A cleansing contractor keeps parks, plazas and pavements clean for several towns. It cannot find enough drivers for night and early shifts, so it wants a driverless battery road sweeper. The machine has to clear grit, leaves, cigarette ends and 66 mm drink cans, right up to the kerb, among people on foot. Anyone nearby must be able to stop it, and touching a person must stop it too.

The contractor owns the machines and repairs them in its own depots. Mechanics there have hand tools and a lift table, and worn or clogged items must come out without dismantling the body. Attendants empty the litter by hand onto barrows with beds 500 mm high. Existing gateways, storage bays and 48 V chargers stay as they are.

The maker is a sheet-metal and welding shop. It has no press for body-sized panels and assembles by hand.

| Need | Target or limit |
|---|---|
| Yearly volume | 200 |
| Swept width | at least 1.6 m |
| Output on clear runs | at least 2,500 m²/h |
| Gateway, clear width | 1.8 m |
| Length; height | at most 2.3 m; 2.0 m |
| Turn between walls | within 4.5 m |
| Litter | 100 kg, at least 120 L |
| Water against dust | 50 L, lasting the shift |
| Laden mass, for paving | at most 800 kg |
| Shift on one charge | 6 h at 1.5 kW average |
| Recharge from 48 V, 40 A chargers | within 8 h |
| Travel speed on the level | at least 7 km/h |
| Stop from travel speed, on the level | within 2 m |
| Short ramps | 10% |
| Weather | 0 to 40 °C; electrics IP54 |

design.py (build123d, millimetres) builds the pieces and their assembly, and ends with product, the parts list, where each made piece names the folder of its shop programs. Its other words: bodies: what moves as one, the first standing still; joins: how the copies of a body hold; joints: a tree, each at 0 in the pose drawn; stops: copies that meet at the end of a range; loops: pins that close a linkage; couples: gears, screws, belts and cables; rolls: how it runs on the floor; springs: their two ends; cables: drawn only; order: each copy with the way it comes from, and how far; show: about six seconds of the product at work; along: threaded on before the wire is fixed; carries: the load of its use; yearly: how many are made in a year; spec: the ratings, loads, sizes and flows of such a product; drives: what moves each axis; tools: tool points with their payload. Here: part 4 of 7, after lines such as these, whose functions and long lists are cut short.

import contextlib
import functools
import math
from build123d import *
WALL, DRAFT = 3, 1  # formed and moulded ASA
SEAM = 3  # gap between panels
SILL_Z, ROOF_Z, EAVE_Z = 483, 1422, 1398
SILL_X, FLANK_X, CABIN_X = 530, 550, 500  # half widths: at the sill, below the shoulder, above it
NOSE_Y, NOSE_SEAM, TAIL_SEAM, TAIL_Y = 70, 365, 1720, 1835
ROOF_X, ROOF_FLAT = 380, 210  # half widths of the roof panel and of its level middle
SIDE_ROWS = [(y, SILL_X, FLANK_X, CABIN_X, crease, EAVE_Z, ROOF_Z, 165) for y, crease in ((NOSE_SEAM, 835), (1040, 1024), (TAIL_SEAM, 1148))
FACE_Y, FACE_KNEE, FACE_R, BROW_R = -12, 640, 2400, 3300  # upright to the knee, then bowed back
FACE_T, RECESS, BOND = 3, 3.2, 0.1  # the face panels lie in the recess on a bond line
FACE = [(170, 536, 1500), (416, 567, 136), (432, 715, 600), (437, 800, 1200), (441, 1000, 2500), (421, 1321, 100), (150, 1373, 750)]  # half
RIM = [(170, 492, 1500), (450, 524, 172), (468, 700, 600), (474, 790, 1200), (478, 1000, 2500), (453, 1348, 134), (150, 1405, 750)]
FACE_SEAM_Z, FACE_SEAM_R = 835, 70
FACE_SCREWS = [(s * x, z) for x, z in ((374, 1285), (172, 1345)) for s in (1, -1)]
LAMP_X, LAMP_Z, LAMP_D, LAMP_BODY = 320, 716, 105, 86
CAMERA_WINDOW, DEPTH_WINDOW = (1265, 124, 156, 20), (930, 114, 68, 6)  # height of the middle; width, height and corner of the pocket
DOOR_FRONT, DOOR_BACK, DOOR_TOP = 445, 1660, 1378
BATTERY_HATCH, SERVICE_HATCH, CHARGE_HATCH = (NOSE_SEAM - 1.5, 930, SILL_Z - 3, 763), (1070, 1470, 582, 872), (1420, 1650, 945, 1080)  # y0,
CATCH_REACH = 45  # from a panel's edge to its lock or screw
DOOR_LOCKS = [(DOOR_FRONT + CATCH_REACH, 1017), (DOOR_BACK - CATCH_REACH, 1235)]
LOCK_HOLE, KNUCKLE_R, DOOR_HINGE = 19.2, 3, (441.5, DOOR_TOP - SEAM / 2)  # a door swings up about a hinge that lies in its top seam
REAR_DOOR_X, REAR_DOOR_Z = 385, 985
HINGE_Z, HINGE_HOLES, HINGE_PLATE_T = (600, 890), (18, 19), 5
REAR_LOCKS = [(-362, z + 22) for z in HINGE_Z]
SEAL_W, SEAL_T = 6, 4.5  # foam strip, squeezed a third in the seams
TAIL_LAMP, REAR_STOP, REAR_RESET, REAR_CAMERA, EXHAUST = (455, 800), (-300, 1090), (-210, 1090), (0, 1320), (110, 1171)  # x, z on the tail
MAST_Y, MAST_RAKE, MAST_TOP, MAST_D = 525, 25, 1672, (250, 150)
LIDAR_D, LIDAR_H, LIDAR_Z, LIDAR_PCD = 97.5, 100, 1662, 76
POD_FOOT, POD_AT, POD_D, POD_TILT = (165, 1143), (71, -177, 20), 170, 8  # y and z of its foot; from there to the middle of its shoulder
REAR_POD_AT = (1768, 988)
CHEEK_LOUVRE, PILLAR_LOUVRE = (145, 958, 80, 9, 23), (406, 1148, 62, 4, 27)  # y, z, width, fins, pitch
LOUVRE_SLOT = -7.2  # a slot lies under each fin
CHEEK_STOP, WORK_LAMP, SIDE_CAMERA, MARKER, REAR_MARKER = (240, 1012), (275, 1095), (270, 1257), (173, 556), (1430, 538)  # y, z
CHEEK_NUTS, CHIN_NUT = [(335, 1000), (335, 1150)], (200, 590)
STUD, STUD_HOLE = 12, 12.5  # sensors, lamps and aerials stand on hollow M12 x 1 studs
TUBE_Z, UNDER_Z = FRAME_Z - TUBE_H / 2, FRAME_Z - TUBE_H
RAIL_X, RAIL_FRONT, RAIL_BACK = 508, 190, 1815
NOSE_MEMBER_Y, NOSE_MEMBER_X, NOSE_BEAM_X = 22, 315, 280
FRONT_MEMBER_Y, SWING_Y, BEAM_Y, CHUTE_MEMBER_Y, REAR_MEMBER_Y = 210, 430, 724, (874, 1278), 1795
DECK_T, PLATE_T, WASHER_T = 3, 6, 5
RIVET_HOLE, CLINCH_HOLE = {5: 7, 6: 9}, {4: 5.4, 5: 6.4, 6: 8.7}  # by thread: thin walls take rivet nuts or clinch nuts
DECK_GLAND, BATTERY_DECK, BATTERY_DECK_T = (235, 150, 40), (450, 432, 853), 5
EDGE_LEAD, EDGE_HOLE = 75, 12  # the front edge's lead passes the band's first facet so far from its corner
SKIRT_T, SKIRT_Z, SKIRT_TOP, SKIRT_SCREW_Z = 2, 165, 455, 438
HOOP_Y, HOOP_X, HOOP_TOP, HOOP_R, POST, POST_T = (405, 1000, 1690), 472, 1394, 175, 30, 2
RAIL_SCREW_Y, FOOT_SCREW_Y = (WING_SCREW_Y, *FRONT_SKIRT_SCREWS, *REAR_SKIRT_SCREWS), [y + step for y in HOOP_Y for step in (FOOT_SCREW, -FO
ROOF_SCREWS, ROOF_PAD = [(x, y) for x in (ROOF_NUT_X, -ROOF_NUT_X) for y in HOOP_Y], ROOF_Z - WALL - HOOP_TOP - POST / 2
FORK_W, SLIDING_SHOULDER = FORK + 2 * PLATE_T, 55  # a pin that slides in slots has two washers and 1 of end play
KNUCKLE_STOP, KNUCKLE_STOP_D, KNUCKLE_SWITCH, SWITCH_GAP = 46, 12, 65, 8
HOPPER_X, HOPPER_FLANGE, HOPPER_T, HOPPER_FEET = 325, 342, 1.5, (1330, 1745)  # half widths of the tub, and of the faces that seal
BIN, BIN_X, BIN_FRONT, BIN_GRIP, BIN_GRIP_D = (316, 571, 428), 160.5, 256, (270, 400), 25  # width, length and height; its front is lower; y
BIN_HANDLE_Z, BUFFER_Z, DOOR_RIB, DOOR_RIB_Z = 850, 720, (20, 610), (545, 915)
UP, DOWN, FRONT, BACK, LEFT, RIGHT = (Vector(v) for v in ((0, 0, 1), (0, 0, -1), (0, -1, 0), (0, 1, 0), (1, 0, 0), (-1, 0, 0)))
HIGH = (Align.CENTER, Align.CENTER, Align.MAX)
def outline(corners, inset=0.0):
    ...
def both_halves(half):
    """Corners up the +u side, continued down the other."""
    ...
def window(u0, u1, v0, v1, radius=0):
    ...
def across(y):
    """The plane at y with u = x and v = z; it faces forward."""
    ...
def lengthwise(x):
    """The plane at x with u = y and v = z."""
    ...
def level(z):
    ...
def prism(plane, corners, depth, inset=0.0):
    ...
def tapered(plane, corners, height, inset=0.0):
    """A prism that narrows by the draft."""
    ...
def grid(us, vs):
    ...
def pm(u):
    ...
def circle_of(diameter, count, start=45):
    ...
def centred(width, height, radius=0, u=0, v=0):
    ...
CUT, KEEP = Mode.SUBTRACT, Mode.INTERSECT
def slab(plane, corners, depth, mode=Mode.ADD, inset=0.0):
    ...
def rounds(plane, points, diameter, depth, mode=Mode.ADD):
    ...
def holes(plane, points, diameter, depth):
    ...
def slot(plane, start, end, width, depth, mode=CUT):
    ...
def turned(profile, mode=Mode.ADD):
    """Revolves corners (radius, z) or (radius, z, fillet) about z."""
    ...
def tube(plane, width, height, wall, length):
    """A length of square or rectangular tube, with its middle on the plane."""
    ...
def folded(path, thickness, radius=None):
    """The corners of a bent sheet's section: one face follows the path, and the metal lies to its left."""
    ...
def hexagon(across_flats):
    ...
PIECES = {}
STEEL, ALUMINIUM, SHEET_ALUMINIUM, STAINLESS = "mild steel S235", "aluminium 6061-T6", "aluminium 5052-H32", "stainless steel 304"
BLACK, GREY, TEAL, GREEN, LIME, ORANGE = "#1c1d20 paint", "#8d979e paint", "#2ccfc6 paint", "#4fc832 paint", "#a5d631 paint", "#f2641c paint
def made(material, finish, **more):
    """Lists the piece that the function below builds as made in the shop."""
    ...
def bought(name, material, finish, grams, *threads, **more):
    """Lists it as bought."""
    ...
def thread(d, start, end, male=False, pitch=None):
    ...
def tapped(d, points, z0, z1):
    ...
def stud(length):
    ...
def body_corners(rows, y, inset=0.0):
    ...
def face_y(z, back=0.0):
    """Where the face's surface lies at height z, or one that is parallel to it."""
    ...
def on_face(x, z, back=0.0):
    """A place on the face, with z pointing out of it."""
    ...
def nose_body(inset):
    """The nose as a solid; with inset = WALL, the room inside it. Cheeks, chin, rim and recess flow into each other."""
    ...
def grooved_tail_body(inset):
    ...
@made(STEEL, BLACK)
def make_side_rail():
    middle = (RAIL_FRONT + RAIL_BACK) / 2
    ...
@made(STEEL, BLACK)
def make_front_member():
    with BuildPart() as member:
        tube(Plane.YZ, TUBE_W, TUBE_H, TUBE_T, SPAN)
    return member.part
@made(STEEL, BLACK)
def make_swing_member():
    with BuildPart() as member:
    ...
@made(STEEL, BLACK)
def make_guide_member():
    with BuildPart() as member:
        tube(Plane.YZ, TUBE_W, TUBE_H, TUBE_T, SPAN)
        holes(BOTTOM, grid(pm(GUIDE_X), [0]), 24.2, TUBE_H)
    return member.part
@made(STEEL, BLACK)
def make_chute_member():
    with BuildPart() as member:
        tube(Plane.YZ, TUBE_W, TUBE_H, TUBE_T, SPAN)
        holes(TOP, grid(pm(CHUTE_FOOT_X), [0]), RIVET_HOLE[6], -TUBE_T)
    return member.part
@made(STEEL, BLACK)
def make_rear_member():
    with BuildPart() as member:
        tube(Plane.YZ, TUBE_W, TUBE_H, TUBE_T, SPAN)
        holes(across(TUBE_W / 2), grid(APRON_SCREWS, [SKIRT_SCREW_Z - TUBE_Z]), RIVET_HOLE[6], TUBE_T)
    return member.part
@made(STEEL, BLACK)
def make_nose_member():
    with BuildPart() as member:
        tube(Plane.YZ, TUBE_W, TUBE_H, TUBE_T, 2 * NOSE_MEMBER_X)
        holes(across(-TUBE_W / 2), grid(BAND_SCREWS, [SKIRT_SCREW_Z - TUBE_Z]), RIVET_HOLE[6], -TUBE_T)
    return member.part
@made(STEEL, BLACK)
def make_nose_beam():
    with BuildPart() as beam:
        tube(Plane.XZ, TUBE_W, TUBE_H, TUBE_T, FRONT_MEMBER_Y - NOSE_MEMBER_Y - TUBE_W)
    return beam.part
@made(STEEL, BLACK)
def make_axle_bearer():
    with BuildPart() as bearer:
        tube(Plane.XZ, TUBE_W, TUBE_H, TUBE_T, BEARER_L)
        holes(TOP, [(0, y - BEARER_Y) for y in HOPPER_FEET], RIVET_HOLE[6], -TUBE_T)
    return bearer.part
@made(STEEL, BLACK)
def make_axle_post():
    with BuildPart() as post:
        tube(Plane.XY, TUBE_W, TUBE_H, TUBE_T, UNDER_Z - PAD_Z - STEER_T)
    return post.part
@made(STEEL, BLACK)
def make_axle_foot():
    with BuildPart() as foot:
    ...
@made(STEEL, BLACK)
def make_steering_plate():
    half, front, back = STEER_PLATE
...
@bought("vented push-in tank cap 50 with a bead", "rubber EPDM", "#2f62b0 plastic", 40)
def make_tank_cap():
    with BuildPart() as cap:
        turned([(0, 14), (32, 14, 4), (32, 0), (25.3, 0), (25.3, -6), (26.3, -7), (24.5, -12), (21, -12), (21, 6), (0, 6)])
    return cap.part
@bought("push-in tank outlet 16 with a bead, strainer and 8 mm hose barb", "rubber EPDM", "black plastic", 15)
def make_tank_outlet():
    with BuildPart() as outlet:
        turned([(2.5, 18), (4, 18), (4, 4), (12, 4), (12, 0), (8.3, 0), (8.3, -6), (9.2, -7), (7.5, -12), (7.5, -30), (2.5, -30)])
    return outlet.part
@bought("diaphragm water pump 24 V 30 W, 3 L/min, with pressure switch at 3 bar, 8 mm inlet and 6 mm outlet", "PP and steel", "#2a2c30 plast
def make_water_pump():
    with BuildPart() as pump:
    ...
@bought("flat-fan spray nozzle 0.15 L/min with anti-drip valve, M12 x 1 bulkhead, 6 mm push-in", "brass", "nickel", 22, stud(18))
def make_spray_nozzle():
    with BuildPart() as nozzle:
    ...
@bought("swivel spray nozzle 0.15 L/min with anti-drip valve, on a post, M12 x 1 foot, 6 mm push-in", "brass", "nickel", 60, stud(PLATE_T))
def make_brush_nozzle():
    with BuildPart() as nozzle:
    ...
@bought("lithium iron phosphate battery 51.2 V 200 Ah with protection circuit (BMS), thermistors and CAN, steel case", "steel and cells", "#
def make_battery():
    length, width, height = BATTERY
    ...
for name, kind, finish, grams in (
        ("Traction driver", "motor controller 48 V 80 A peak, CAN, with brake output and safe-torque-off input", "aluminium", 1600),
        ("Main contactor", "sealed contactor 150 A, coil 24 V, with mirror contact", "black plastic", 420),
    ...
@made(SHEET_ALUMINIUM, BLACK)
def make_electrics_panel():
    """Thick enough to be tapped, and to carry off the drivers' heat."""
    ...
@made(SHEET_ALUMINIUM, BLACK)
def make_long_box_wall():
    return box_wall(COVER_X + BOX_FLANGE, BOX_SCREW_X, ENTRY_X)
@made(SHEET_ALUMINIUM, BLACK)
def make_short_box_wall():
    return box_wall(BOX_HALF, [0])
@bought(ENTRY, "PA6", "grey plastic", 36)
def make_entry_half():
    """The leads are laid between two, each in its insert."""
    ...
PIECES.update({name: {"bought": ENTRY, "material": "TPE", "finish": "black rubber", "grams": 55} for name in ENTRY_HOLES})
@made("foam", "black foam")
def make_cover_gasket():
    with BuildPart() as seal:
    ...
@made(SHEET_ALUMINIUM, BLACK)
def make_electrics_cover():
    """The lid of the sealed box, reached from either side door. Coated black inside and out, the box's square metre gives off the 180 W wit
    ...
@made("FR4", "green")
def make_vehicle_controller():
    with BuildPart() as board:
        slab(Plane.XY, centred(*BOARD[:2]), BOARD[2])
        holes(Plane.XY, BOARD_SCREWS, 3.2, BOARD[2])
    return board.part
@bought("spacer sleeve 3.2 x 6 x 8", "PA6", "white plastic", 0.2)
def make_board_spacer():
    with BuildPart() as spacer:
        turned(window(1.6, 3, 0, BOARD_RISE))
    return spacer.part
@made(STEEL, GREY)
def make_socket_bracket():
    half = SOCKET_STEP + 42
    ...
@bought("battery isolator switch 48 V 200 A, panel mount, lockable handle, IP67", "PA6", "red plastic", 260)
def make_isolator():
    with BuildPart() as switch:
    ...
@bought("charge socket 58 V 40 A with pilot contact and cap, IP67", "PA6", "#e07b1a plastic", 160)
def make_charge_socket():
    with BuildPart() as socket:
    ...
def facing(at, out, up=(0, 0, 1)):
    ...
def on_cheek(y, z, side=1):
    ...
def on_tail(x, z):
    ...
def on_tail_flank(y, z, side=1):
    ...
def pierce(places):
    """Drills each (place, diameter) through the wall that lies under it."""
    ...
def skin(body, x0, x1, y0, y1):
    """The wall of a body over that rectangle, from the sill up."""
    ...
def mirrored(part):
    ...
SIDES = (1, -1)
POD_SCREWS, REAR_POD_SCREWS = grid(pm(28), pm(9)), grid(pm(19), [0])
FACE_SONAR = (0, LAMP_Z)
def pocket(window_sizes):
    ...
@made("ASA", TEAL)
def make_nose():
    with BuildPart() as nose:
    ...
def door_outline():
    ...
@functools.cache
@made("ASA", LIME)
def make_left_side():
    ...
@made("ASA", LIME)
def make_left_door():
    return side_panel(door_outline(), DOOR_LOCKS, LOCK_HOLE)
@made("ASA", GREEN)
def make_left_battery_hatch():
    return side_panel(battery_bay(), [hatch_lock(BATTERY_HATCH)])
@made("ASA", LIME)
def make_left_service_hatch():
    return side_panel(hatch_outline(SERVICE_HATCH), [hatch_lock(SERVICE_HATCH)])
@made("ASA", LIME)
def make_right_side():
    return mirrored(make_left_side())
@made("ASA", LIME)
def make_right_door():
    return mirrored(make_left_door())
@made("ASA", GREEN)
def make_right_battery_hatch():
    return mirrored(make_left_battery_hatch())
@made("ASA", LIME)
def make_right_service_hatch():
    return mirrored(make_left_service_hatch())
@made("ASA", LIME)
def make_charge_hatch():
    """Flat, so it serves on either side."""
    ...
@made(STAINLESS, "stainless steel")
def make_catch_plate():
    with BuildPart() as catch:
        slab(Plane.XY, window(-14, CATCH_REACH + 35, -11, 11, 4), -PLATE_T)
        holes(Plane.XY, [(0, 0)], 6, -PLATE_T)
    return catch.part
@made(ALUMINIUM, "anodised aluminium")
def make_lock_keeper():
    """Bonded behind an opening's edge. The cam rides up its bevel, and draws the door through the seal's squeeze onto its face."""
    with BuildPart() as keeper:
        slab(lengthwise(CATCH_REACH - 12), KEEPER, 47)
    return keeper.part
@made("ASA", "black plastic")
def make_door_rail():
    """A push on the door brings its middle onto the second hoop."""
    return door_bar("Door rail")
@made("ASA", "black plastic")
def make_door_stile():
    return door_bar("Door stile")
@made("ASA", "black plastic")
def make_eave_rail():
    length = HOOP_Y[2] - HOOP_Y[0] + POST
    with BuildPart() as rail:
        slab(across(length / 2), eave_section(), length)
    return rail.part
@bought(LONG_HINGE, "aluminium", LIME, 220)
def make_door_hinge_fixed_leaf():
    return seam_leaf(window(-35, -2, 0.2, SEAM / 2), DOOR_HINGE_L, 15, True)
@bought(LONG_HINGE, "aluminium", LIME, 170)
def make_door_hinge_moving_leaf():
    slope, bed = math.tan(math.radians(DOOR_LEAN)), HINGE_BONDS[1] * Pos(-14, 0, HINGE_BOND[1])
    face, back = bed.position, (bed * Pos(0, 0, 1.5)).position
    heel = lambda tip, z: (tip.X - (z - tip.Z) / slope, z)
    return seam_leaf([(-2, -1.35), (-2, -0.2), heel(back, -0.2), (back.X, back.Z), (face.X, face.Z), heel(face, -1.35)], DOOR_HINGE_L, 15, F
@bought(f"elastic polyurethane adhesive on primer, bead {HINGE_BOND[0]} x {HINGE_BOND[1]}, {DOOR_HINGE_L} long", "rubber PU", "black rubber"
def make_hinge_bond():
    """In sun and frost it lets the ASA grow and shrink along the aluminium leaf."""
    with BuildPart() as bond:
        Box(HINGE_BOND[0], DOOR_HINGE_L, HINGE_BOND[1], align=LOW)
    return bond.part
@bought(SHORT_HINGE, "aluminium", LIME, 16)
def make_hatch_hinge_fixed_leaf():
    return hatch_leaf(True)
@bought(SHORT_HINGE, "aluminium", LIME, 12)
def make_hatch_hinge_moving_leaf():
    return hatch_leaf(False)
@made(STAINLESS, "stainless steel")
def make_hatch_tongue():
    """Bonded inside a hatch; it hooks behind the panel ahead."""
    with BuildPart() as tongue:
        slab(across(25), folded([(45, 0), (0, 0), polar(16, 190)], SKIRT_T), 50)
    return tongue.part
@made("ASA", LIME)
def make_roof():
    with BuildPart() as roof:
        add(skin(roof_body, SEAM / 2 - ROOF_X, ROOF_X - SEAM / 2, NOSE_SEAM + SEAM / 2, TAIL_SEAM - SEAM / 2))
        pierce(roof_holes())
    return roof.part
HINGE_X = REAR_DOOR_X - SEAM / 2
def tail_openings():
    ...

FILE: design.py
def tail_holes():
    found = [(on_tail(*at), 22.5) for at in (REAR_STOP, REAR_RESET)] + [(on_tail(*at), STUD_HOLE) for at in (REAR_CAMERA, *grid(pm(TAIL_LAMP[0]), TAIL_LAMP[1:]))]
    found += [(on_tail(HINGE_X + HINGE_HOLES[0], z + step), 8) for z in HINGE_Z for step in pm(HINGE_HOLES[1])]
    found += [(on_tail(*EXHAUST) * Pos(*at), 5.5) for at in GRILLE_BOLTS]
    for side in SIDES:
        found += [(on_tail_flank(*REAR_POD_AT, side) * Pos(u, v), d) for (u, v), d in (((0, 0), STUD_HOLE), *((at, 5.5) for at in REAR_POD_SCREWS))]
    return found


@made("ASA", ORANGE)
def make_tail():
    with BuildPart() as tail:
        add(skin(grooved_tail_body, -600, 600, TAIL_SEAM + SEAM / 2, TAIL_Y + 50))
        for opening in tail_openings():
            slab(across(TAIL_Y + 5), opening, 40, CUT)
        pierce(tail_holes())
    return tail.part


@made(SHEET_ALUMINIUM, ORANGE)
def make_rear_door():
    with BuildPart() as door:
        slab(Plane.XZ, window(SEAM - REAR_DOOR_X, REAR_DOOR_X - SEAM, SILL_Z, REAR_DOOR_Z - SEAM, 9), WALL)
        holes(Plane.XZ, [(HINGE_X - HINGE_HOLES[0], z + step) for z in HINGE_Z for step in pm(HINGE_HOLES[1])], 5.5, WALL)
        holes(Plane.XZ, grid(pm(BIN_X), [BUFFER_Z]), 6.6, WALL)
        holes(Plane.XZ, REAR_LOCKS, LOCK_HOLE, WALL)
    return door.part


@made("aluminium 6063-T6", "aluminium")
def make_rear_door_rib():
    """Two keep the door flat on the hopper's seal."""
    with BuildPart() as rib:
        tube(Plane.YZ, DOOR_RIB[0], DOOR_RIB[0], HOPPER_T, DOOR_RIB[1])
    return rib.part


def seal_strip(y, length, within):
    """A strip that follows the body's outline at y, just under its surface; its own middle is y = 0."""
    with BuildPart() as seal:
        slab(across(length / 2), body_corners(SIDE_ROWS, y, 0.5), length)
        slab(across(length / 2), body_corners(SIDE_ROWS, y, 0.5 + SEAL_W), length, CUT)
        slab(across(length / 2), within, length, KEEP)
    return seal.part


SEAL, SEAL_Y = "self-adhesive EPDM foam strip 6 x 4.5, {} long", (NOSE_SEAM + (SEAL_T - SEAM) / 2, TAIL_SEAM - (SEAL_T - SEAM) / 2)


@bought(SEAL.format(2160), "foam", "black foam", 8)
def make_nose_seal():
    return seal_strip(NOSE_SEAM, SEAL_T, window(-600, 600, BATTERY_HATCH[3] + 10, 1500))


@bought(SEAL.format(2740), "foam", "black foam", 10)
def make_tail_seal():
    return seal_strip(TAIL_SEAM, SEAL_T, window(-600, 600, SILL_Z, 1500))


@bought(SEAL.format(1350), "foam", "black foam", 5)
def make_roof_seal():
    return seal_strip(TAIL_SEAM, SEAL_Y[1] - SEAL_Y[0] - SEAL_T, window(ROOF_X - SEAM / 2, ROOF_X - SEAM / 2 + SEAL_T, EAVE_Z - 50, 1500))


DOOR_SEAL = "EPDM sponge door seal, stepped section 14 x 5.5 on a stiff carrier, 1850 long, corners vulcanised, {}"


@functools.cache
@bought(DOOR_SEAL.format("left"), "foam", "black foam", 70)
def make_left_door_seal():
    """It is bonded behind the opening's edge, and the door squeezes its 5.5 to 4."""
    section = functools.partial(body_corners, SIDE_ROWS, NOSE_SEAM)
    with BuildPart() as seal:
        for depths, edges in (((WALL / 2, WALL), (0, 9)), ((WALL, WALL + 4), (-5, 9))):
            with BuildPart():
                slab(across(TAIL_SEAM), section(depths[0]), TAIL_SEAM - NOSE_SEAM)
                slab(across(TAIL_SEAM), section(depths[1]), TAIL_SEAM - NOSE_SEAM, CUT)
                slab(lengthwise(300), door_outline(), 300, KEEP, edges[0])
                slab(lengthwise(300), door_outline(), 300, CUT, edges[1])
        slab(lengthwise(300), window(NOSE_SEAM, TAIL_SEAM, DOOR_TOP - 10, ROOF_Z), 300, CUT)  # the hinge seals the top
        for y, z in DOOR_LOCKS:
            slab(lengthwise(CABIN_X - WALL), centred(40, 23, 0, y + math.copysign(CATCH_REACH, y - HOOP_Y[1]), z), -PLATE_T, CUT)  # for the keepers
            slab(lengthwise(CABIN_X), centred(2 * (CATCH_REACH - SEAM), 23, 0, y, z), -WALL, CUT)
    return seal.part


@bought(DOOR_SEAL.format("right"), "foam", "black foam", 70)
def make_right_door_seal():
    return mirrored(make_left_door_seal())


# ---------------------------------------------------------------- the face
def face_surface(back):
    knee, top = (0, FACE_Y + back, FACE_KNEE), RIM[-1][1] + 20
    curve = [Edge.make_line((0, FACE_Y + back, SILL_Z), knee), Edge.make_three_point_arc(knee, *((0, face_y(z, back), z) for z in (1000, top)))]
    return [Face.extrude(edge.moved(Pos(-FLANK_X, 0, 0)), (2 * FLANK_X, 0, 0)) for edge in curve]


def face_outline(upper):
    whole, seam = outline(both_halves(FACE), 0.5), window(-452, 452, FACE_SEAM_Z, 1500, FACE_SEAM_R)
    if upper:
        return (whole & outline(seam)) - [outline(pocket(CAMERA_WINDOW), -2), outline(pocket(DEPTH_WINDOW), -2)]
    return whole - outline(seam, -1)


def face_panel(upper, bores):
    shadow = Solid.extrude(across(200) * face_outline(upper).face(), (0, -300, 0))
    with BuildPart() as panel:
        for face in face_surface(BOND)[upper:]:
            part = (face & shadow).face()
            thicken(part, amount=FACE_T if part.normal_at().Y > 0 else -FACE_T)
        pierce(bores)
    return panel.part


UPPER_BORES, LOWER_BORES = [(at, 6) for at in FACE_SCREWS], [(FACE_SONAR, STUD_HOLE), *(((x, LAMP_Z), LAMP_BODY + 1) for x in pm(LAMP_X))]


@made("acrylic", "#050608 plastic")
def make_upper_face():
    return face_panel(True, [(on_face(*at), d) for at, d in UPPER_BORES])


@made("acrylic", "#15171b plastic")
def make_lower_face():
    return face_panel(False, [(on_face(*at), d) for at, d in LOWER_BORES])


def bezel_floor(window_sizes):
    return face_y(window_sizes[0] + window_sizes[2] / 2) + 30


def behind_face(back):
    return Pos(0, FACE_Y + FACE_R, FACE_KNEE) * Solid.make_cylinder(FACE_R - back, 400, lengthwise(-200))


def bezel_form(window_sizes, inset=0.0):
    """The pocket's outside; with an inset, its inside. It looks straight ahead."""
    mouth = face_y(window_sizes[0] - window_sizes[2] / 2) - 6
    corners = [(-x, z, r) for x, z, r in reversed(pocket(window_sizes))]
    return tapered(Plane(facing((0, mouth, 0), BACK)), corners, bezel_floor(window_sizes) - mouth + WALL * (not inset), inset)


def bezel(window_sizes, bores):
    floor = bezel_floor(window_sizes)
    with BuildPart() as piece:
        slab(across(floor), pocket(window_sizes), 150, inset=-8)
        add(behind_face(BOND), mode=CUT)
        add(bezel_form(window_sizes))
        add(behind_face(BOND - 2), mode=KEEP)
        add(bezel_form(window_sizes, 2.5), mode=CUT)
        for at, diameter in bores:
            holes(across(floor), [at], diameter, -WALL)
    return piece.part


FRONT_CAMERAS, DEPTH_SCREWS = [(0, CAMERA_WINDOW[0] + z) for z in pm(36)], grid(pm(22.5), [DEPTH_WINDOW[0] + 8])


@made("ASA", "black plastic")
def make_camera_bezel():
    return bezel(CAMERA_WINDOW, [(at, STUD_HOLE) for at in FRONT_CAMERAS])


@made("ASA", "black plastic")
def make_depth_bezel():
    return bezel(DEPTH_WINDOW, [((0, DEPTH_SCREWS[0][1]), 14), *((at, 3.4) for at in DEPTH_SCREWS)])


# ---------------------------------------------------------------- mast, pods and louvres: moulded, and drawn along z
MAST_H, MAST_FLOOR, MAST_CAP = MAST_TOP - ROOF_Z, LIDAR_Z - ROOF_Z, 28
LIDAR_BOLTS, LIDAR_LEAD, PLUG_HOLE = circle_of(LIDAR_PCD, 4), (0, 30), 20


def mast_form(inset=0.0):
    def cone(z0, z1, inset):
        rings = [Wire.make_circle((MAST_D[0] + (MAST_D[1] - MAST_D[0]) * z / MAST_H) / 2 - inset, Plane((0, MAST_RAKE * (1 - z / MAST_H), z))) for z in (z0, z1)]
        return Solid.make_loft(rings, ruled=True)
    body = cone(0, MAST_H - inset, inset) if inset else cone(0, MAST_H - MAST_CAP, -0.4).fuse(cone(MAST_H - MAST_CAP, MAST_H, 0.4))  # a step marks the cap
    return body.cut(Solid.make_cone(LIDAR_D / 2 + 1 + inset, LIDAR_D / 2 + 1.5 + inset, 20, level(MAST_FLOOR - inset)))


@made("ASA", "#62dd45 paint")
def make_mast():
    with BuildPart() as mast:
        add(mast_form())
        add(mast_form(WALL), mode=CUT)
        holes(level(MAST_FLOOR), LIDAR_BOLTS, 4.5, -WALL)
        holes(level(MAST_FLOOR), [LIDAR_LEAD], PLUG_HOLE, -WALL)
    return mast.part


LIDAR_SEAT = [(47.5, 0), (48, -0.5), (48, -6), (17, -6), (17, -45), (16.5, -46)]


@made(ALUMINIUM, "anodised aluminium")
def make_lidar_seat():
    with BuildPart() as seat:
        turned([(4, 0), *LIDAR_SEAT, (MAST_POST_D / 2 + 0.2, -46), (MAST_POST_D / 2 + 0.2, -SEAT_FLOOR), (4, -SEAT_FLOOR)])
        holes(Plane.XY, LIDAR_BOLTS, 4.5, -6)
        holes(Plane.XY, [LIDAR_LEAD], PLUG_HOLE, -6)
        holes(Plane.YZ, [(0, -SEAT_FLOOR - MAST_PIN_DROP)], MAST_PIN - 0.03, 20)
    return seat.part


POD_ARM, DOME_SCREWS = 20, grid([0], pm(43))  # half the arm's height
LEAN = math.tan(math.radians(DRAFT))
FOOT = Location((0, 0, 0), (0, DRAFT, 0)) * facing((0, 0, 0), LEFT)  # a pod's foot has the draft of its other walls


def pod_floor(side=1):
    """Its z points down and out."""
    return Pos(side * POD_AT[0], POD_AT[1], POD_AT[2] - 59) * Rot(0, -side * POD_TILT, 0) * Rot(180, 0, 0)


def pod_form(inset=0.0):
    """The left pod, before its underside is cut. The origin is the middle of its foot."""
    radius, start = POD_D / 2 - inset, -(POD_ARM + 45) * LEAN
    arm = [(start, 48, 6), (start, -48, 6), (POD_AT[0] - 35, POD_AT[1], 6), (POD_AT[0] + 62, POD_AT[1] + 25, 6), (30, 48, 20)]
    seam = [] if inset else [(radius, -15), (radius + 0.6, -15)]
    with BuildPart() as head:
        turned([(0, 34 - inset), (48 - 0.4 * inset, 34 - inset, 8 - inset), (radius - 0.3, -0.4 * inset, 8 - inset), *seam, (radius + 1.8, -85), (0, -85)])
    return (Pos(*POD_AT) * head.part).fuse(tapered(level(-POD_ARM - 45), arm, 2 * POD_ARM + 44 - inset, inset))


@functools.cache
def pod_shell():
    with BuildPart() as pod:
        add(pod_form())
        add(pod_form(WALL), mode=CUT)
        slab(Plane(pod_floor()), centred(600, 600), 60, CUT)
        with BuildPart(mode=CUT):  # the arm is shallower than the head
            slab(level(-POD_ARM), centred(600, 600), -60)
            add(Solid.make_cone(POD_D / 2 + 1.8, POD_D / 2 + 0.6, 70, Plane((POD_AT[0], POD_AT[1], POD_AT[2] - 85))), mode=CUT)
    return pod.part


def foot_holes(screws, side=1):
    foot = FOOT if side > 0 else Rot(0, 0, 180) * FOOT
    return [(foot * Rot(0, 180, 0) * Pos(u, v), d) for (u, v), d in (((0, 0), STUD_HOLE), *((at, 5.5) for at in screws))]


@made("ASA", TEAL)
def make_left_pod():
    with BuildPart() as pod:
        add(pod_shell())
        pierce(foot_holes(POD_SCREWS))
    return pod.part


@made("ASA", TEAL)
def make_right_pod():
    return mirrored(make_left_pod())


@made(SHEET_ALUMINIUM, TEAL)
def make_pod_floor():
    with BuildPart() as floor:
        turned(window(34, POD_D / 2 + 1.5, 0, DECK_T))
        holes(Plane.XY, DOME_SCREWS, CLINCH_HOLE[4], DECK_T)
    return floor.part


REAR_POD_REACH, REAR_POD_D, REAR_POD_Z = 88, 92, (-26, 29)


def rear_pod_form(inset=0.0):
    low, high = REAR_POD_Z
    radius = REAR_POD_D / 2 - inset
    with BuildPart() as head:
        turned([(0, high - inset), (radius - (high - low - inset) * LEAN, high - inset, 7 - inset), (radius, low), (0, low)])
    return (Pos(REAR_POD_REACH, 0, 0) * head.part).fuse(tapered(level(low), window(low * LEAN, REAR_POD_REACH, -32, 32, 5), high - low - 8 - inset, inset))


@made("ASA", ORANGE)
def make_rear_pod():
    with BuildPart() as pod:
        add(rear_pod_form())
        add(rear_pod_form(WALL), mode=CUT)
        pierce(foot_holes(REAR_POD_SCREWS))
    return pod.part


@made(SHEET_ALUMINIUM, ORANGE)
def make_rear_pod_floor():
    with BuildPart() as floor:
        turned(window(STUD_HOLE / 2, REAR_POD_D / 2, 0, DECK_T))
    return floor.part


def pod_plate(corners, screws, thickness):
    with BuildPart() as plate:
        slab(Plane.XY, corners, thickness)
        holes(Plane.XY, screws, 5.5, thickness)
        holes(Plane.XY, [(0, 0)], 20, thickness)  # wider than the hole in the plastic, so that the cable bears only there
    return plate.part


@made(STEEL, "zinc steel")
def make_pod_backing():
    """Bonded behind the cheek; it reaches back to the nut that ties it to the front hoop."""
    return pod_plate(window(-42, CHEEK_NUTS[1][0] - POD_FOOT[0] + 18, -34, 34, 8), POD_SCREWS, DECK_T)


@made(STEEL, "zinc steel")
def make_rear_pod_backing():
    return pod_plate(centred(76, 150, 8), REAR_POD_SCREWS, DECK_T)


@made(STAINLESS, "stainless steel")
def make_pod_clamp():
    return pod_plate(centred(70, 30, 3), POD_SCREWS, SKIRT_T)


@made(STAINLESS, "stainless steel")
def make_rear_pod_clamp():
    return pod_plate(centred(50, 32, 3), REAR_POD_SCREWS, SKIRT_T)


HOUSING_REACH = 34


def housing_form(inset=0.0):
    rings = [level(out) * outline(centred(width, height, 10), 1.1 * inset) for out, width, height in ((-45, 190, 96), (HOUSING_REACH - inset, 72, 70))]
    return Solid.make_loft([ring.outer_wire() for ring in rings], ruled=True)


@functools.cache
@made("ASA", TEAL)
def make_left_camera_housing():
    """Its rim follows the eave."""
    with BuildPart() as housing:
        add(housing_form())
        add(housing_form(WALL), mode=CUT)
        add(on_cheek(*SIDE_CAMERA).inverse() * nose_body(0), mode=CUT)
        holes(level(HOUSING_REACH), [(0, 0)], STUD_HOLE, -WALL)
    return housing.part


@made("ASA", TEAL)
def make_right_camera_housing():
    return mirrored(make_left_camera_housing())


def fin(width, pitch, inset=0.0):
    rings = [level(z) * outline(window(-half, half, -5 + z / 12, top, 0), inset) for z, half, top in ((0, width / 2, pitch / 2 + 2), (12 - inset, width / 2 - 2, 1.5 + inset))]
    return Solid.make_loft([ring.outer_wire() for ring in rings], ruled=True)


def fin_places(fins, pitch):
    return [Pos(0, pitch * (k - (fins - 1) / 2) - 1) for k in range(fins)]


def louvre_form(width, fins, pitch):
    return prism(Plane.XY, centred(width + 8, fins * pitch + 10, 6), 2).fuse(*(place * fin(width, pitch) for place in fin_places(fins, pitch)))


def louvre(width, fins, pitch):
    with BuildPart() as piece:
        add(louvre_form(width, fins, pitch))
        for place in fin_places(fins, pitch):
            add(place * fin(width, pitch, 2), mode=CUT)
            slab(Plane(place), centred(width - 10, 3.5, 1.5, 0, LOUVRE_SLOT), 2, CUT)
    return piece.part


@made("ASA", TEAL)
def make_cheek_louvre():
    return louvre(*CHEEK_LOUVRE[2:])


@made("ASA", TEAL)
def make_pillar_louvre():
    return louvre(*PILLAR_LOUVRE[2:])


STOP_SEAT = 2


@made("PA12", TEAL)
def make_stop_bezel():
    with BuildPart() as piece:
        slab(Plane.XY, centred(76, 84, 10), 9)
        chamfer(piece.edges().group_by(Axis.Z)[-1], 3)
        slab(level(STOP_SEAT), centred(62, 70, 5), 9, CUT)
        holes(Plane.XY, [(0, 0)], 22.5, STOP_SEAT)
    return piece.part


# ---------------------------------------------------------------- sensors, lamps and fittings: the panel is z = 0
STUD_L = 16


def on_stud(profile):
    """A round fitting, given from its axis to its rim, on a hollow stud."""
    with BuildPart() as fitting:
        turned([*profile, (STUD / 2, 0), (STUD / 2, -STUD_L), (3.5, -STUD_L), (3.5, 0), (0, 0)])
    return fitting.part


@bought("ultrasonic sensor 24 V, 0.2 to 4 m, LIN, IP67, M12 x 1", "PA6", "#34373c plastic", 14, stud(STUD_L))
def make_ultrasonic_sensor():
    return on_stud([(0, 3), (7.5, 3), (7.5, 2), (8.5, 2), (8.5, 3), (12, 2.5, 1.5), (12, 0)])


@bought("wide-angle camera 2 MP, 12 V 2 W, Ethernet, IP67, M12 x 1", "aluminium", "#101114 paint", 45, stud(STUD_L))
def make_camera():
    return on_stud([(0, 11), (4, 10.5, 8), (7, 8), (9, 8), (9, 9.5), (12, 9, 1.5), (12, 0)])


@bought("LED side marker and flasher 24 V 1 W, amber, M12 x 1", "PC", "#ff9a12 plastic", 16, stud(STUD_L))
def make_side_marker():
    return on_stud([(0, 15), (13.5, 15, 11), (13.5, 3), (16, 3), (16, 0)])


@bought("LED tail and stop lamp 24 V 3 W, red, M12 x 1", "PC", "#c41616 plastic", 110, stud(STUD_L))
def make_tail_lamp():
    return on_stud([(0, 20), (40, 18, 10), (40, 0)])


@bought("satellite aerial, multi-band, 5 V, M12 x 1", "ASA", "white plastic", 380, stud(STUD_L))
def make_satellite_aerial():
    return on_stud([(0, 62), (42, 60, 60), (75, 38, 4), (75, 30, 3), (22, 20), (22, 0)])


@bought("radio aerial 4G and Wi-Fi, low dome, M12 x 1", "ASA", "black plastic", 300, stud(STUD_L))
def make_radio_aerial():
    return on_stud([(0, 50), (70, 50, 4), (70, 40), (64, 38), (66, 0)])


@bought("inductive proximity switch 24 V, NPN, range 4 on aluminium, M12 x 1", "brass", "nickel", 25, stud(STUD_L))
def make_hopper_switch():
    return on_stud([(0, SWITCH_GAP - 2), (10, SWITCH_GAP - 2, 1), (10, 0)])


@bought("inductive proximity switch 24 V, NPN, range 4, IP67, M12 x 1", "brass", "nickel", 25, stud(STUD_L))
def make_knuckle_switch():
    return make_hopper_switch()


BEACON_LAMP = "LED beacon 24 V 8 W, amber, M12 x 1"


@bought(BEACON_LAMP, "ABS", "black plastic", 120, stud(STUD_L))
def make_beacon():
    return on_stud([(0, 22), (42, 22), (42, 16), (47, 16), (47, 19), (46, 19), (46, 22), (48, 22, 1), (48, 0)])


@bought(BEACON_LAMP, "PC", "#ff8a0a plastic", 90)
def make_beacon_lens():
    with BuildPart() as lens:
        turned([(43, 16), (47, 16), (47, 19), (46, 19), (46, 58), (44.5, 60), (44, 90, 8), (0, 91), (0, 88), (41, 87, 6)])
    return lens.part


@bought("radar 77 GHz, 12 V 5 W, CAN, M12 x 1", "PBT-GF30", "black plastic", 320, stud(STUD_L))
def make_radar():
    with BuildPart() as radar:
        add(on_stud([(0, 4), (15, 4), (15, 0)]))
        slab(level(4), centred(138, 92, 8), 28)
    return radar.part


@bought("LED work lamp 24 V 10 W, IP67, M12 x 1", "aluminium", "#9fb2b4 paint", 190, stud(STUD_L))
def make_work_lamp():
    with BuildPart() as lamp:
        add(on_stud([(0, 8), (14, 8, 2), (14, 0)]))
        slab(Plane(Location((0, 0, 7), (33, 0, 0))), centred(60, 22, 5), 58)
    return lamp.part


HEADLAMP = "LED headlamp with halo ring 24 V 15 W, 105 across, M86 x 2 ring nut"


@bought(HEADLAMP, "aluminium", "#eef0f2 paint", 380, thread(LAMP_BODY, (0, 0, 0), (0, 0, -20), True, 2))
def make_headlamp():
    body = LAMP_BODY / 2
    with BuildPart() as lamp:
        turned([(0, -30), (15, -30), (35, 0), (35, 4), (37, 4), (37, 8), (35, 8), (35, 12), (LAMP_D / 2, 12, 4), (LAMP_D / 2, 0), (body, 0), (body, -20), (body - 3, -22), (body - 6, -58, 6), (0, -58)])
    return lamp.part


@bought(HEADLAMP, "PC", "clear", 40)
def make_headlamp_lens():
    with BuildPart() as lens:
        turned([(0, 8), (35, 4), (37, 4), (37, 8), (35, 8), (35, 10), (18, 17, 50), (0, 17)])
    return lens.part


def ring_nut(bore, outside, height):
    with BuildPart() as nut:
        turned(window(bore / 2, outside / 2, 0, height))
        holes(Plane.XY, circle_of(outside + 1, 8), 4, height)
    return nut.part


@bought("ring nut M86 x 2", "PA6", "black plastic", 20, thread(LAMP_BODY, (0, 0, 0), (0, 0, 8), pitch=2))
def make_headlamp_nut():
    return ring_nut(LAMP_BODY, 102, 8)


STOP = "flat emergency stop button for a 22 mm hole, red head 28, twist release, 2 NC, IP65"


@bought(STOP, "PA6", "black plastic", 30, thread(22, (0, 0, 0), (0, 0, -14), True, 1.5))
def make_stop_switch():
    with BuildPart() as switch:
        turned([(0, -8), (7.1, -8), (7.1, 4), (15, 4, 1), (15, 0), (11, 0), (11, -14), (9.5, -14), (9.5, -34), (0, -34)])
    return switch.part


@bought(STOP, "PA6", "#c4121c plastic", 8)
def make_stop_button():
    with BuildPart() as button:
        turned([(0, 18), (14, 17, 5), (14, 9), (7.05, 9), (7.05, -3), (0, -3)])
    return button.part


RESET = "start and reset push button for a 22 mm hole, blue, spring return, 1 NO, IP65"

@bought(RESET, "PA6", "black plastic", 25, thread(22, (0, 0, 0), (0, 0, -14), True, 1.5))
def make_reset_switch():
    return make_stop_switch()


@bought(RESET, "PA6", "#2f62b0 plastic", 3)
def make_reset_button():
    with BuildPart() as button:
        turned([(0, 8), (7.05, 8, 1.5), (7.05, -3), (0, -3)])
    return button.part


@bought("ring nut M22 x 1.5", "PA6", "grey plastic", 4, thread(22, (0, 0, 0), (0, 0, 6), pitch=1.5))
def make_stop_nut():
    return ring_nut(22, 30, 6)


LIDAR = "32-line lidar, 360 degrees, 12 V 12 W, Ethernet, IP67"


@bought(LIDAR, "aluminium", "aluminium", 850, *tapped(4, LIDAR_BOLTS, 0, 8))
def make_lidar():
    with BuildPart() as lidar:
        turned([(0, 0), (LIDAR_D / 2, 0), (LIDAR_D / 2, 28), (44, 28), (44, LIDAR_H - 12), (LIDAR_D / 2, LIDAR_H - 12), (LIDAR_D / 2, LIDAR_H, 5), (0, LIDAR_H)])
        holes(Plane.XY, LIDAR_BOLTS, 4, 8)
    return lidar.part


@bought(LIDAR, "PC", "#050608 plastic", 70)
def make_lidar_window():
    with BuildPart() as glass:
        turned(window(44, LIDAR_D / 2 - 0.5, 28, LIDAR_H - 12))
    return glass.part


@bought("blind-spot lidar with a hemispherical view, 12 V 7 W, Ethernet, IP67", "aluminium and PC", "#14232b plastic", 270)
def make_blind_spot_lidar():
    with BuildPart() as lidar:
        turned([(0, 22), (25, 22, 19), (25, 3), (36, 3), (36, 0), (32.5, 0), (32.5, -45), (0, -45)])
        slot(Plane.XY, *DOME_SCREWS, 16, 3, Mode.ADD)
        holes(Plane.XY, DOME_SCREWS, 4.5, 3)
    return lidar.part


@bought("stereo depth camera 90 x 25 x 25, 5 V 3 W, USB 3", "aluminium", "aluminium", 72, *tapped(3, grid(pm(22.5), [0]), 0, 5))
def make_depth_camera():
    with BuildPart() as camera:
        slab(Plane.XY, centred(90, 25, 8), 25)
        slab(level(24), centred(26, 14, 3, -8), 1, CUT)
        holes(level(24), grid((-32, 18, 32), [0]), 8, 1)
        holes(Plane.XY, grid(pm(22.5), [0]), 3, 5)
    return camera.part


HINGE, HINGE_RISE = "surface hinge 60 x 60, die-cast, 2 holes of 5.5 a leaf", 7


def hinge_leaf(side, knuckles):
    with BuildPart() as leaf:
        slab(Plane.XY, window(*sorted((side * 7.5, side * 30)), -30, 30, 3), 4)
        for y0, y1 in knuckles:
            rounds(across(y1), [(0, HINGE_RISE)], 13, y1 - y0)
            slab(across(y1), window(*sorted((side * 2, side * 11)), 1, HINGE_RISE), y1 - y0)
        rounds(across(30), [(0, HINGE_RISE)], 6 if side < 0 else 6.1, 60, Mode.ADD if side < 0 else CUT)
        holes(Plane.XY, grid([side * HINGE_HOLES[0]], pm(HINGE_HOLES[1])), 5.5, 4)
    return leaf.part


@bought(HINGE, "zinc", BLACK, 60)
def make_hinge_frame_leaf():
    return hinge_leaf(-1, [(-30, -12), (12, 30)])


@bought(HINGE, "zinc", BLACK, 45)
def make_hinge_door_leaf():
    return hinge_leaf(1, [(-11.95, 11.95)])


TORQUE_HINGE = "surface torque hinge 60 x 60, 6 N m, die-cast, 2 holes of 5.5 a leaf"  # two hold the rear door in a wind of 10 m/s


@bought(TORQUE_HINGE, "zinc", BLACK, 75)
def make_torque_hinge_frame_leaf():
    return make_hinge_frame_leaf()


@bought(TORQUE_HINGE, "zinc", BLACK, 55)
def make_torque_hinge_door_leaf():
    return make_hinge_door_leaf()


@made(STEEL, GREY)
def make_hinge_plate():
    """Part of the body frame. On the left a hinge is screwed to it through the tail; on the right it backs a lock's keeper."""
    with BuildPart() as plate:
        slab(Plane.XY, centred(28, 70, 4), -HINGE_PLATE_T)
        holes(Plane.XY, grid([0], pm(HINGE_HOLES[1])), 5, -HINGE_PLATE_T)
    return plate.part


LOCK, LOCK_L = "quarter-turn lock 19 with detent, square key", 16


@bought(LOCK, "zinc", "chrome", 25, thread(19, (0, 0, 0), (0, 0, -LOCK_L), True, 1))
def make_lock_barrel():
    with BuildPart() as barrel:
        turned([(6.05, -LOCK_L), (9.5, -LOCK_L), (9.5, 0), (14, 0), (13, 3.5), (8, 3.5), (8, -4), (6.05, -4)])
    return barrel.part


@bought(LOCK, "zinc", "chrome", 18, thread(5, (0, 0, -LOCK_L - 2.8), (0, 0, -LOCK_L + 8)))
def make_lock_plug():
    with BuildPart() as plug:
        turned([(0, -1), (7.95, -1), (7.95, -3.98), (6, -3.98), (6, -LOCK_L - 0.05), (0, -LOCK_L - 0.05)])
        slab(level(-LOCK_L - 2.8), centred(8, 8, 1), LOCK_L + 5.8)
        holes(level(-LOCK_L - 2.8), [(0, 0)], 5, 10.8)
    return plug.part


@bought("ring nut M19 x 1", "steel", "zinc steel", 6, thread(19, (0, 0, 0), (0, 0, 4), pitch=1))
def make_lock_nut():
    return ring_nut(19, 27, 4)


SIDE_LOCK = "quarter-turn lock 19 with detent, square key, painted, IP65"


@bought(SIDE_LOCK, "zinc", LIME, 25, thread(19, (0, 0, 0), (0, 0, -LOCK_L), True, 1))
def make_side_lock_barrel():
    return make_lock_barrel()


@bought(SIDE_LOCK, "zinc", LIME, 18, thread(5, (0, 0, -LOCK_L - 2.8), (0, 0, -LOCK_L + 8)))
def make_side_lock_plug():
    return make_lock_plug()


def cranked_cam(depth):
    """It bears that far behind the skin's outside."""
    foot = -LOCK_L - 0.05
    with BuildPart() as cam:
        slab(across(11), folded([(52, -depth), (31, -depth), (18, foot), (-11, foot)], DECK_T), 22)
        slab(level(foot), centred(8.2, 8.2), -DECK_T, CUT)
    return cam.part


@made(STEEL, "zinc steel")
def make_lock_cam():
    return cranked_cam(WALL + HINGE_PLATE_T + PLATE_T)


@made(STEEL, "zinc steel")
def make_side_cam():
    return cranked_cam(WALL + PLATE_T)


@bought("conical rubber buffer 35 x 40, tapped M6", "rubber", "black rubber", 45, thread(6, (0, 0, 0), (0, 0, 9)))
def make_door_buffer():
    """Squeezed by 1.5, it keeps a bin home."""
    with BuildPart() as buffer:
        turned([(3, 0), (17.5, 0), (17.5, 4), (12, 40, 5), (0, 40), (0, 9), (3, 9)])
    return buffer.part


NUT_HEIGHTS = {"Short bonding nut": 10, "Middle bonding nut": 25, "Long bonding nut": 60}

for name, height in NUT_HEIGHTS.items():
    PIECES[name] = {"bought": f"bonding nut M6, {height} high, on a perforated base 30, with a rubber bush that gives 3 sideways", "material": "stainless steel", "finish": "stainless steel", "grams": 7 + 0.7 * height,
                    "threads": [thread(6, (0, 0, height), (0, 0, height - 9.5))]}


def make_bonding_nut(height):
    with BuildPart() as nut:
        turned([(0, 0), (15, 0), (15, 1.2), (6.5, 1.2), (6.5, height - 7), (10, height - 7), (10, height), (3, height), (3, height - 9.5), (0, height - 9.5)])
        holes(Plane.XY, circle_of(22, 4), 4, 1.2)
    return nut.part


# ---------------------------------------------------------------- standard parts
HEADS = {"ISO4762": {3: (5.5, 3, 2.5), 4: (7, 4, 3), 5: (8.5, 5, 4), 6: (10, 6, 5), 8: (13, 8, 6), 10: (16, 10, 8), 12: (18, 12, 10)},  # across, high, socket
         "ISO7380": {5: (9.5, 2.75, 3), 6: (10.5, 3.3, 4)}, "ISO4017": {8: (13, 5.3, 0), 10: (16, 6.4, 0)}}
NUTS = {"ISO7040": {5: (8, 4.7, 6.2), 6: (10, 5.2, 7), 8: (13, 6.8, 9.2), 10: (16, 8.4, 11.4), 12: (18, 10.8, 14.4), 20: (30, 18, 24)}, "ISO4035": {12: (18, 6, 6)}}  # flats, metal, overall
WASHERS = {6: (6.4, 12, 1.6), 8: (8.4, 16, 1.6), 10: (10.5, 20, 2), 20: (21, 37, 3)}


def make_screw(standard, d, length):
    with BuildPart() as screw:
        turned([(0, 0), (d / 2, 0), (d / 2, d / 10 - length), (0.4 * d, -length), (0, -length)])
        if standard == "ISO4026":
            slab(Plane.XY, hexagon(d / 2), -d / 2, CUT)
        else:
            across_head, high, socket = HEADS[standard][d]
            if socket:
                turned([(0, 0), (across_head / 2, 0), (across_head / 2, high, d / 10 if standard == "ISO4762" else 0.85 * high), (0, high)])
                slab(level(high), hexagon(socket), -0.6 * high, CUT)
            else:
                slab(Plane.XY, hexagon(across_head), high)
    return screw.part


def make_nut(standard, d):
    flats, metal, high = NUTS[standard][d]
    with BuildPart() as nut:
        slab(Plane.XY, hexagon(flats), metal)
        rounds(Plane.XY, [(0, 0)], 0.92 * flats, high)
        holes(Plane.XY, [(0, 0)], d, high)
    return nut.part


def ring(bore, outside, height):
    with BuildPart() as piece:
        turned(window(bore / 2, outside / 2, 0, height))
    return piece.part


def make_washer(d):
    return ring(*WASHERS[d])


HEAVY_T = 3


@bought("heavy washer 6.4 x 17 x 3, DIN 7349", "steel", "zinc steel", 4.6)
def make_heavy_washer():
    return ring(6.4, 17, HEAVY_T)


@bought("sealing washer 6.4 x 28 x 3, stainless with bonded EPDM", "stainless steel", LIME, 8)
def make_sealing_washer():
    return ring(6.4, 28, HEAVY_T)


@bought("spacer 6.4 x 26 x 10, self-adhesive", "PA6", "black plastic", 6)
def make_roof_pad():
    return ring(6.4, 26, ROOF_PAD)


RIVET_NUTS, CLINCH_NUTS = {5: (5.6, 4.3, 9.8), 6: (7.2, 4.7, 11.2)}, {4: (7.9, 2), 5: (8.7, 2), 6: (11, 4)}  # bore and depth of the neck, depth in all; across, high
for d, (_, neck, deep) in RIVET_NUTS.items():
    PIECES[f"Rivet nut M{d}"] = {"bought": f"flush rivet nut M{d} for a {RIVET_HOLE[d]} hole, as set", "material": "steel", "finish": "zinc steel", "grams": 1.3 * (d - 4),
                                 "threads": [thread(d, (0, 0, -neck), (0, 0, -deep))]}
PIECES.update({f"Clinch nut M{d}": {"bought": f"CLINCH M{d}"} for d in CLINCH_NUTS})


def make_rivet_nut(d):
    bore, neck, deep = RIVET_NUTS[d]
    with BuildPart() as nut:  # its sunk head and upset collar are left out
        turned([(bore / 2, 0), (bore / 2, -neck), (d / 2, -neck), (d / 2, -deep), (RIVET_HOLE[d] / 2, -deep), (RIVET_HOLE[d] / 2, 0)])
    return nut.part


def make_clinch_nut(d):
    outside, high = CLINCH_NUTS[d]
    with BuildPart() as nut:
        turned([(d / 2, -0.9), (CLINCH_HOLE[d] / 2, -0.9), (CLINCH_HOLE[d] / 2, 0), (outside / 2, 0), (outside / 2, high), (d / 2, high)])
    return nut.part


@bought("hexagon weld nut M8, DIN 929", "steel", BLACK, 6, thread(8, (0, 0, 0), (0, 0, 6.5)))
def make_weld_nut():
    with BuildPart() as nut:
        slab(Plane.XY, hexagon(14), 6.5)
        holes(Plane.XY, [(0, 0)], 8, 6.5)
    return nut.part


# Hole, bore, flange and wall. Those with a bore are slit, and go round a lead once its plug is through the hole.
GROMMETS = {"Post grommet": (30, 21, 36, WALL), "Roof grommet": (20, 5.5, 25, WALL), "Plenum grommet": (12, 4.5, 16, SKIRT_T), "Edge grommet": (EDGE_HOLE, 4.5, 14.5, SKIRT_T),
            "Deck grommet": (DECK_GLAND[2], 32, 44, DECK_T), "Blind grommet": (12, 0, 16, SKIRT_T)}
for name, (hole, bore, _, wall) in GROMMETS.items():
    PIECES[name] = {"bought": f"rubber grommet for a {hole} mm hole, {f'bore {bore}, slit' if bore else 'blind'}, {wall} mm panel", "material": "rubber EPDM", "finish": "black rubber", "grams": hole / 6}


def make_grommet(name):
    hole, bore, flange, wall = GROMMETS[name]
    with BuildPart() as grommet:
        turned([(bore / 2, -wall - 2), (flange / 2, -wall - 2, 1), (flange / 2, -wall), (hole / 2, -wall), (hole / 2, 0), (flange / 2, 0), (flange / 2, 2, 1), (bore / 2, 2)])
    return grommet.part


WHEEL_BEARING = "ball bearing 6205-2RS, 25 x 52 x 15"


@bought(WHEEL_BEARING, "bearing steel 100Cr6", "bright steel", 45)
def make_bearing_inner_ring():
    with BuildPart() as inner:
        turned(window(12.5, 16.8, 0, 15))
        turned(window(16.8, 22, 4, 11))
    return inner.part


@bought(WHEEL_BEARING, "bearing steel 100Cr6", "bright steel", 83)
def make_bearing_outer_ring():
    with BuildPart() as outer:
        turned(window(16.85, 26, 0, 15))
        turned(window(16, 22.03, 3.97, 11.03), CUT)
    return outer.part


PIECES["Mast rod"], MAST_ROD = {"bought": "ROD M8x270"}, 270


def make_mast_rod():
    with BuildPart() as rod:
        Cylinder(4, MAST_ROD, align=HIGH)
    return rod.part


PIECES["Mast pin"] = {"bought": f"ISO2338 {MAST_PIN}x14"}


def make_mast_pin():
    with BuildPart() as pin:
        turned([(0, 0), (3.2, 0), (MAST_PIN / 2, 0.8), (MAST_PIN / 2, 13.2), (3.2, 14), (0, 14)])
    return pin.part


PIECES["Stop dowel"] = {"bought": "ISO2338 12x35"}


def make_stop_dowel():
    with BuildPart() as dowel:
        turned([(0, 0), (4.8, 0), (6, 1.2), (6, 33.8), (4.8, 35), (0, 35)])
    return dowel.part


@bought("slotted spring pin 8 x 45, ISO 8752", "spring steel", "blackened steel", 10)
def make_axle_pin():
    return ring(5, 8, 45)


@bought("slotted spring pin 8 x 80, ISO 8752", "spring steel", "blackened steel", 18)
def make_roller_pin():
    return ring(5, 8, 80)


def parallel_key(length):
    with BuildPart() as key:
        slab(Plane.XY, centred(length - 0.04, 7.98, 3.99), 7)
    return key.part


@bought("parallel key 8 x 7 x 40, DIN 6885 A", "steel C45", "bright steel", 17)
def make_steering_key():
    return parallel_key(STEERING_KEY)


@bought("parallel key 8 x 7 x 28, DIN 6885 A", "steel C45", "bright steel", 11)
def make_roller_key():
    return parallel_key(28)


# ---------------------------------------------------------------- putting it together: aids
HERE, FLIP, HALF_TURN = Location(), Rot(180, 0, 0), Rot(0, 0, 180)
SIDE_NAME = {1: "left", -1: "right"}
PLACES, BODIES, JOINS, JOINTS, LOOPS, STOPS, DRIVES, SPRINGS = {}, {"chassis": []}, [], [], [], [], [], []
ORDER = []
STEP_LISTS, BODY_NAMES = [ORDER], ["chassis"]


def listed(vector):
    return [round(v, 6) + 0.0 for v in vector]


def out_of(place):
    return Plane(place).z_dir


def aim(at, z, x):
    return Location(Plane(at, x_dir=x, z_dir=z))


def copy(name, place, body=None, to=(), how="weld"):
    """Lists one more copy of a piece, and what it is joined to."""
    PLACES.setdefault(name, []).append(place)
    label = f"{name}-{len(PLACES[name])}"
    BODIES.setdefault(body or BODY_NAMES[-1], []).append(label)
    JOINS.extend([label, other, how] for other in ([to] if isinstance(to, str) else to))
    return label


def step(labels, way, far=1500, **more):
    """Way is where it comes from, or a list of moves from its place outward."""
    move = {"path": [listed(v) for v in way]} if isinstance(way, list) else {"from": listed(way), "travel": far} if way else {}
    STEP_LISTS[-1].append({"put": list(labels), **(move if STEP_LISTS[-1] else {}), **more})


def put(name, place, way=None, far=1500, **joined):
    """One copy in one step. Unless told otherwise, it comes in along its own z."""
    label = copy(name, place, **joined)
    step([label], way or out_of(place), far)
    return label


def put_all(name, places, far, then=lambda at: [], **joined):
    """Copies that don't touch each other; those that share a way go in together. Then gives the rest of the way out."""
    by_way = {}
    for place in places:
        moves = tuple(tuple(listed(move)) for move in (out_of(place) * far, *then(place.position)))
        by_way.setdefault(moves, []).append(copy(name, place, **joined))
    for moves, labels in by_way.items():
        step(labels, list(moves) if len(moves) > 1 else Vector(moves[0]).normalized(), far)
    return [label for labels in by_way.values() for label in labels]


def put_unit(place, parts, way=None, far=1500):
    """The parts of one bought unit, each with the body that carries it."""
    labels = [copy(name, place * (shift[0] if shift else HERE), body) for name, body, *shift in parts]
    step(labels, way or out_of(place), far)
    return labels


@contextlib.contextmanager
def aside(name, way, far=1500, **more):
    """What is put within is built on the bench, and then goes on as one."""
    STEP_LISTS.append([])
    yield
    steps = STEP_LISTS.pop()
    STEP_LISTS[-1].append({"group": name, "steps": steps})
    step(["@" + name], way, far, **more)


@contextlib.contextmanager
def moving(body):
    BODY_NAMES.append(body)
    yield
    BODY_NAMES.pop()


SCREW_NAMES = {"ISO4762": "Cap screw", "ISO7380": "Button screw", "ISO4017": "Hexagon bolt", "ISO4026": "Set screw"}
CAP, BUTTON, BOLT, GRUB = SCREW_NAMES


def spots(place, points, z=0.0):
    return [place * Pos(u, v, z) for u, v in points]


def under(place, points, z=0.0):
    """The same spots, for what goes in from below."""
    return [spot * FLIP for spot in spots(place, points, z)]


def screws(standard, d, length, places, far=None, **way):
    """Those that end in a tapped hole go in with medium thread-locker, which the joins leave out"""
    size = f"M{d}x{length}"
    name = f"{SCREW_NAMES[standard]} {size}"
    PIECES[name] = {"bought": f"{standard} {size}", "finish": "blackened steel" if standard == BUTTON and d == 6 else "zinc steel"}
    return put_all(name, places, far or length + 3, **way)


def nuts(d, places, **way):
    PIECES[f"Lock nut M{d}"] = {"bought": f"ISO7040 M{d}"}
    return put_all(f"Lock nut M{d}", places, 1.5 * d + 6, **way)


def washers(d, places, far=30, **way):
    PIECES[f"Washer M{d}"] = {"bought": f"ISO7089 M{d}"}
    return put_all(f"Washer M{d}", places, far, **way)


def rivet_nuts(d, places, to):
    put_all(f"Rivet nut M{d}", places, 20, to=to, how="crimp")


def clinch_nuts(d, places, to):
    """Places lie on the back of the sheet, and point away from it."""
    put_all(f"Clinch nut M{d}", places, 8, to=to, how="press")


PIECES["Thin nut M12x1"] = {"bought": "ISO4035 M12x1"}


def fitting(name, place, grip=WALL, **way):
    """A fitting on its stud, with the nut behind the wall."""
    label = put(name, place, far=40)
    put_all("Thin nut M12x1", [place * Pos(0, 0, -grip) * FLIP], STUD_L, **way)
    return label


def end_stop(place):
    """A thick washer and its bolt on the end of a shaft."""
    washer = put("End washer", place, far=10)
    screws(BOLT, 10, 20, [place * Pos(0, 0, WASHER_T)])
    return washer


def actuator(name, place, length, bodies, way):
    """Case and rod, with their eyes that far apart and bushed on the bench."""
    with aside(f"{bodies[1]} unit", way):
        unit = put_unit(place, [(name, bodies[0]), (f"{name} rod", bodies[1], Pos(0, 0, length))])
        for part, body, z in zip(unit, bodies, (0, length)):
            put_all("Eye spacer", [place * facing((0, 0, z), out) for out in (FRONT, BACK)], 30, body=body, to=part, how="press")
    return unit


def spring(name, start, end, holes_along=UP):
    """A tension spring between two (body, point); it is stretched and hooked in with a spring puller"""
    run = end[1] - start[1]
    step([label := copy(name, aim(start[1], run, run.cross(holes_along).cross(run)), start[0])], None, in_place="opened")
    SPRINGS.append({"copy": label, "from": [start[0], listed(start[1])], "to": [end[0], listed(end[1])]})


def through_fork(place, sliding, screw_way, nut_way):
    """A shoulder screw through a fork, whose middle is the origin, with a washer on either side if it slides in slots. Gives the nut's place."""
    name, shoulder = ("Sliding pivot screw", SLIDING_SHOULDER) if sliding else ("Pivot screw", FORK_W)
    far = shoulder + PIVOT_THREAD + 3
    if sliding:
        washers(10, [place * Pos(0, 0, FORK_W / 2)], far, **screw_way)
    put_all(name, [place * Pos(0, 0, shoulder / 2)], far, **screw_way)
    if sliding:
        washers(10, [place * FLIP * Pos(0, 0, FORK_W / 2)], PIVOT_THREAD + 5, **nut_way)
    return place * FLIP * Pos(0, 0, shoulder / 2)


def pivot(place, sliding=False, **way):
    nuts(8, [through_fork(place, sliding, way, {})])


def upright_pivot(place, sliding=False):
    """Its screw goes in from below."""
    way = {"then": lambda at: [RIGHT * math.copysign(85, at.X), DOWN * 600]}
    put_all("Lock nut M8", [through_fork(place * FLIP, sliding, {}, way)], PIVOT_THREAD + 1, **way)


def hinge_screws(seats, leaf):
    """The screws' places on the door leaves (1) or the frame leaves (-1)."""
    return [spot for seat in seats for spot in spots(seat, grid([leaf * HINGE_HOLES[0]], pm(HINGE_HOLES[1])), 4)]


def hinges(kind, seats, screw_length):
    """Surface hinges between the chassis and the body that is being built, and screwed to this."""
    units = [put_unit(seat, [(f"{kind} frame leaf", "chassis"), (f"{kind} door leaf", None)]) for seat in seats]
    screws(BUTTON, 5, screw_length, hinge_screws(seats, 1))
    return units


def joint(name, on, moves, place, kind="hinge", **more):
    JOINTS.append({"name": name, "type": kind, "on": on, "moves": moves, "at": listed(place.position), "axis": listed(out_of(place)), **more})


def loop(first, second, place):
    LOOPS.append({"between": [first, second], "at": listed(place.position), "axis": listed(out_of(place))})


def drive(name, by, rated, peak, speed, brake=False):
    DRIVES.append({"joint": name, "by": by, "rated": rated, "peak": peak, "speed": speed, "brake": brake})


def mirror_turn(side):
    return HERE if side > 0 else HALF_TURN


# ---------------------------------------------------------------- the chassis is welded and coated, and takes its rivet nuts
rails = [put("Side rail", Pos(RAIL_X, (RAIL_FRONT + RAIL_BACK) / 2, TUBE_Z))]
members = [put(name, Pos(0, y, TUBE_Z), to=rails) for name, y in (
    ("Front member", FRONT_MEMBER_Y), ("Swing member", SWING_Y), ("Guide member", BEAM_Y), *(("Chute member", y) for y in CHUTE_MEMBER_Y), ("Rear member", REAR_MEMBER_Y))]
rails.append(put("Side rail", Pos(-RAIL_X, (RAIL_FRONT + RAIL_BACK) / 2, TUBE_Z), to=members))
front_member, swing_member, guide_member, *chute_members, rear_member = members
nose_beams = [put("Nose beam", Pos(x, (NOSE_MEMBER_Y + FRONT_MEMBER_Y) / 2, TUBE_Z), to=front_member) for x in pm(NOSE_BEAM_X)]
nose_member = put("Nose member", Pos(0, NOSE_MEMBER_Y, TUBE_Z), to=nose_beams)
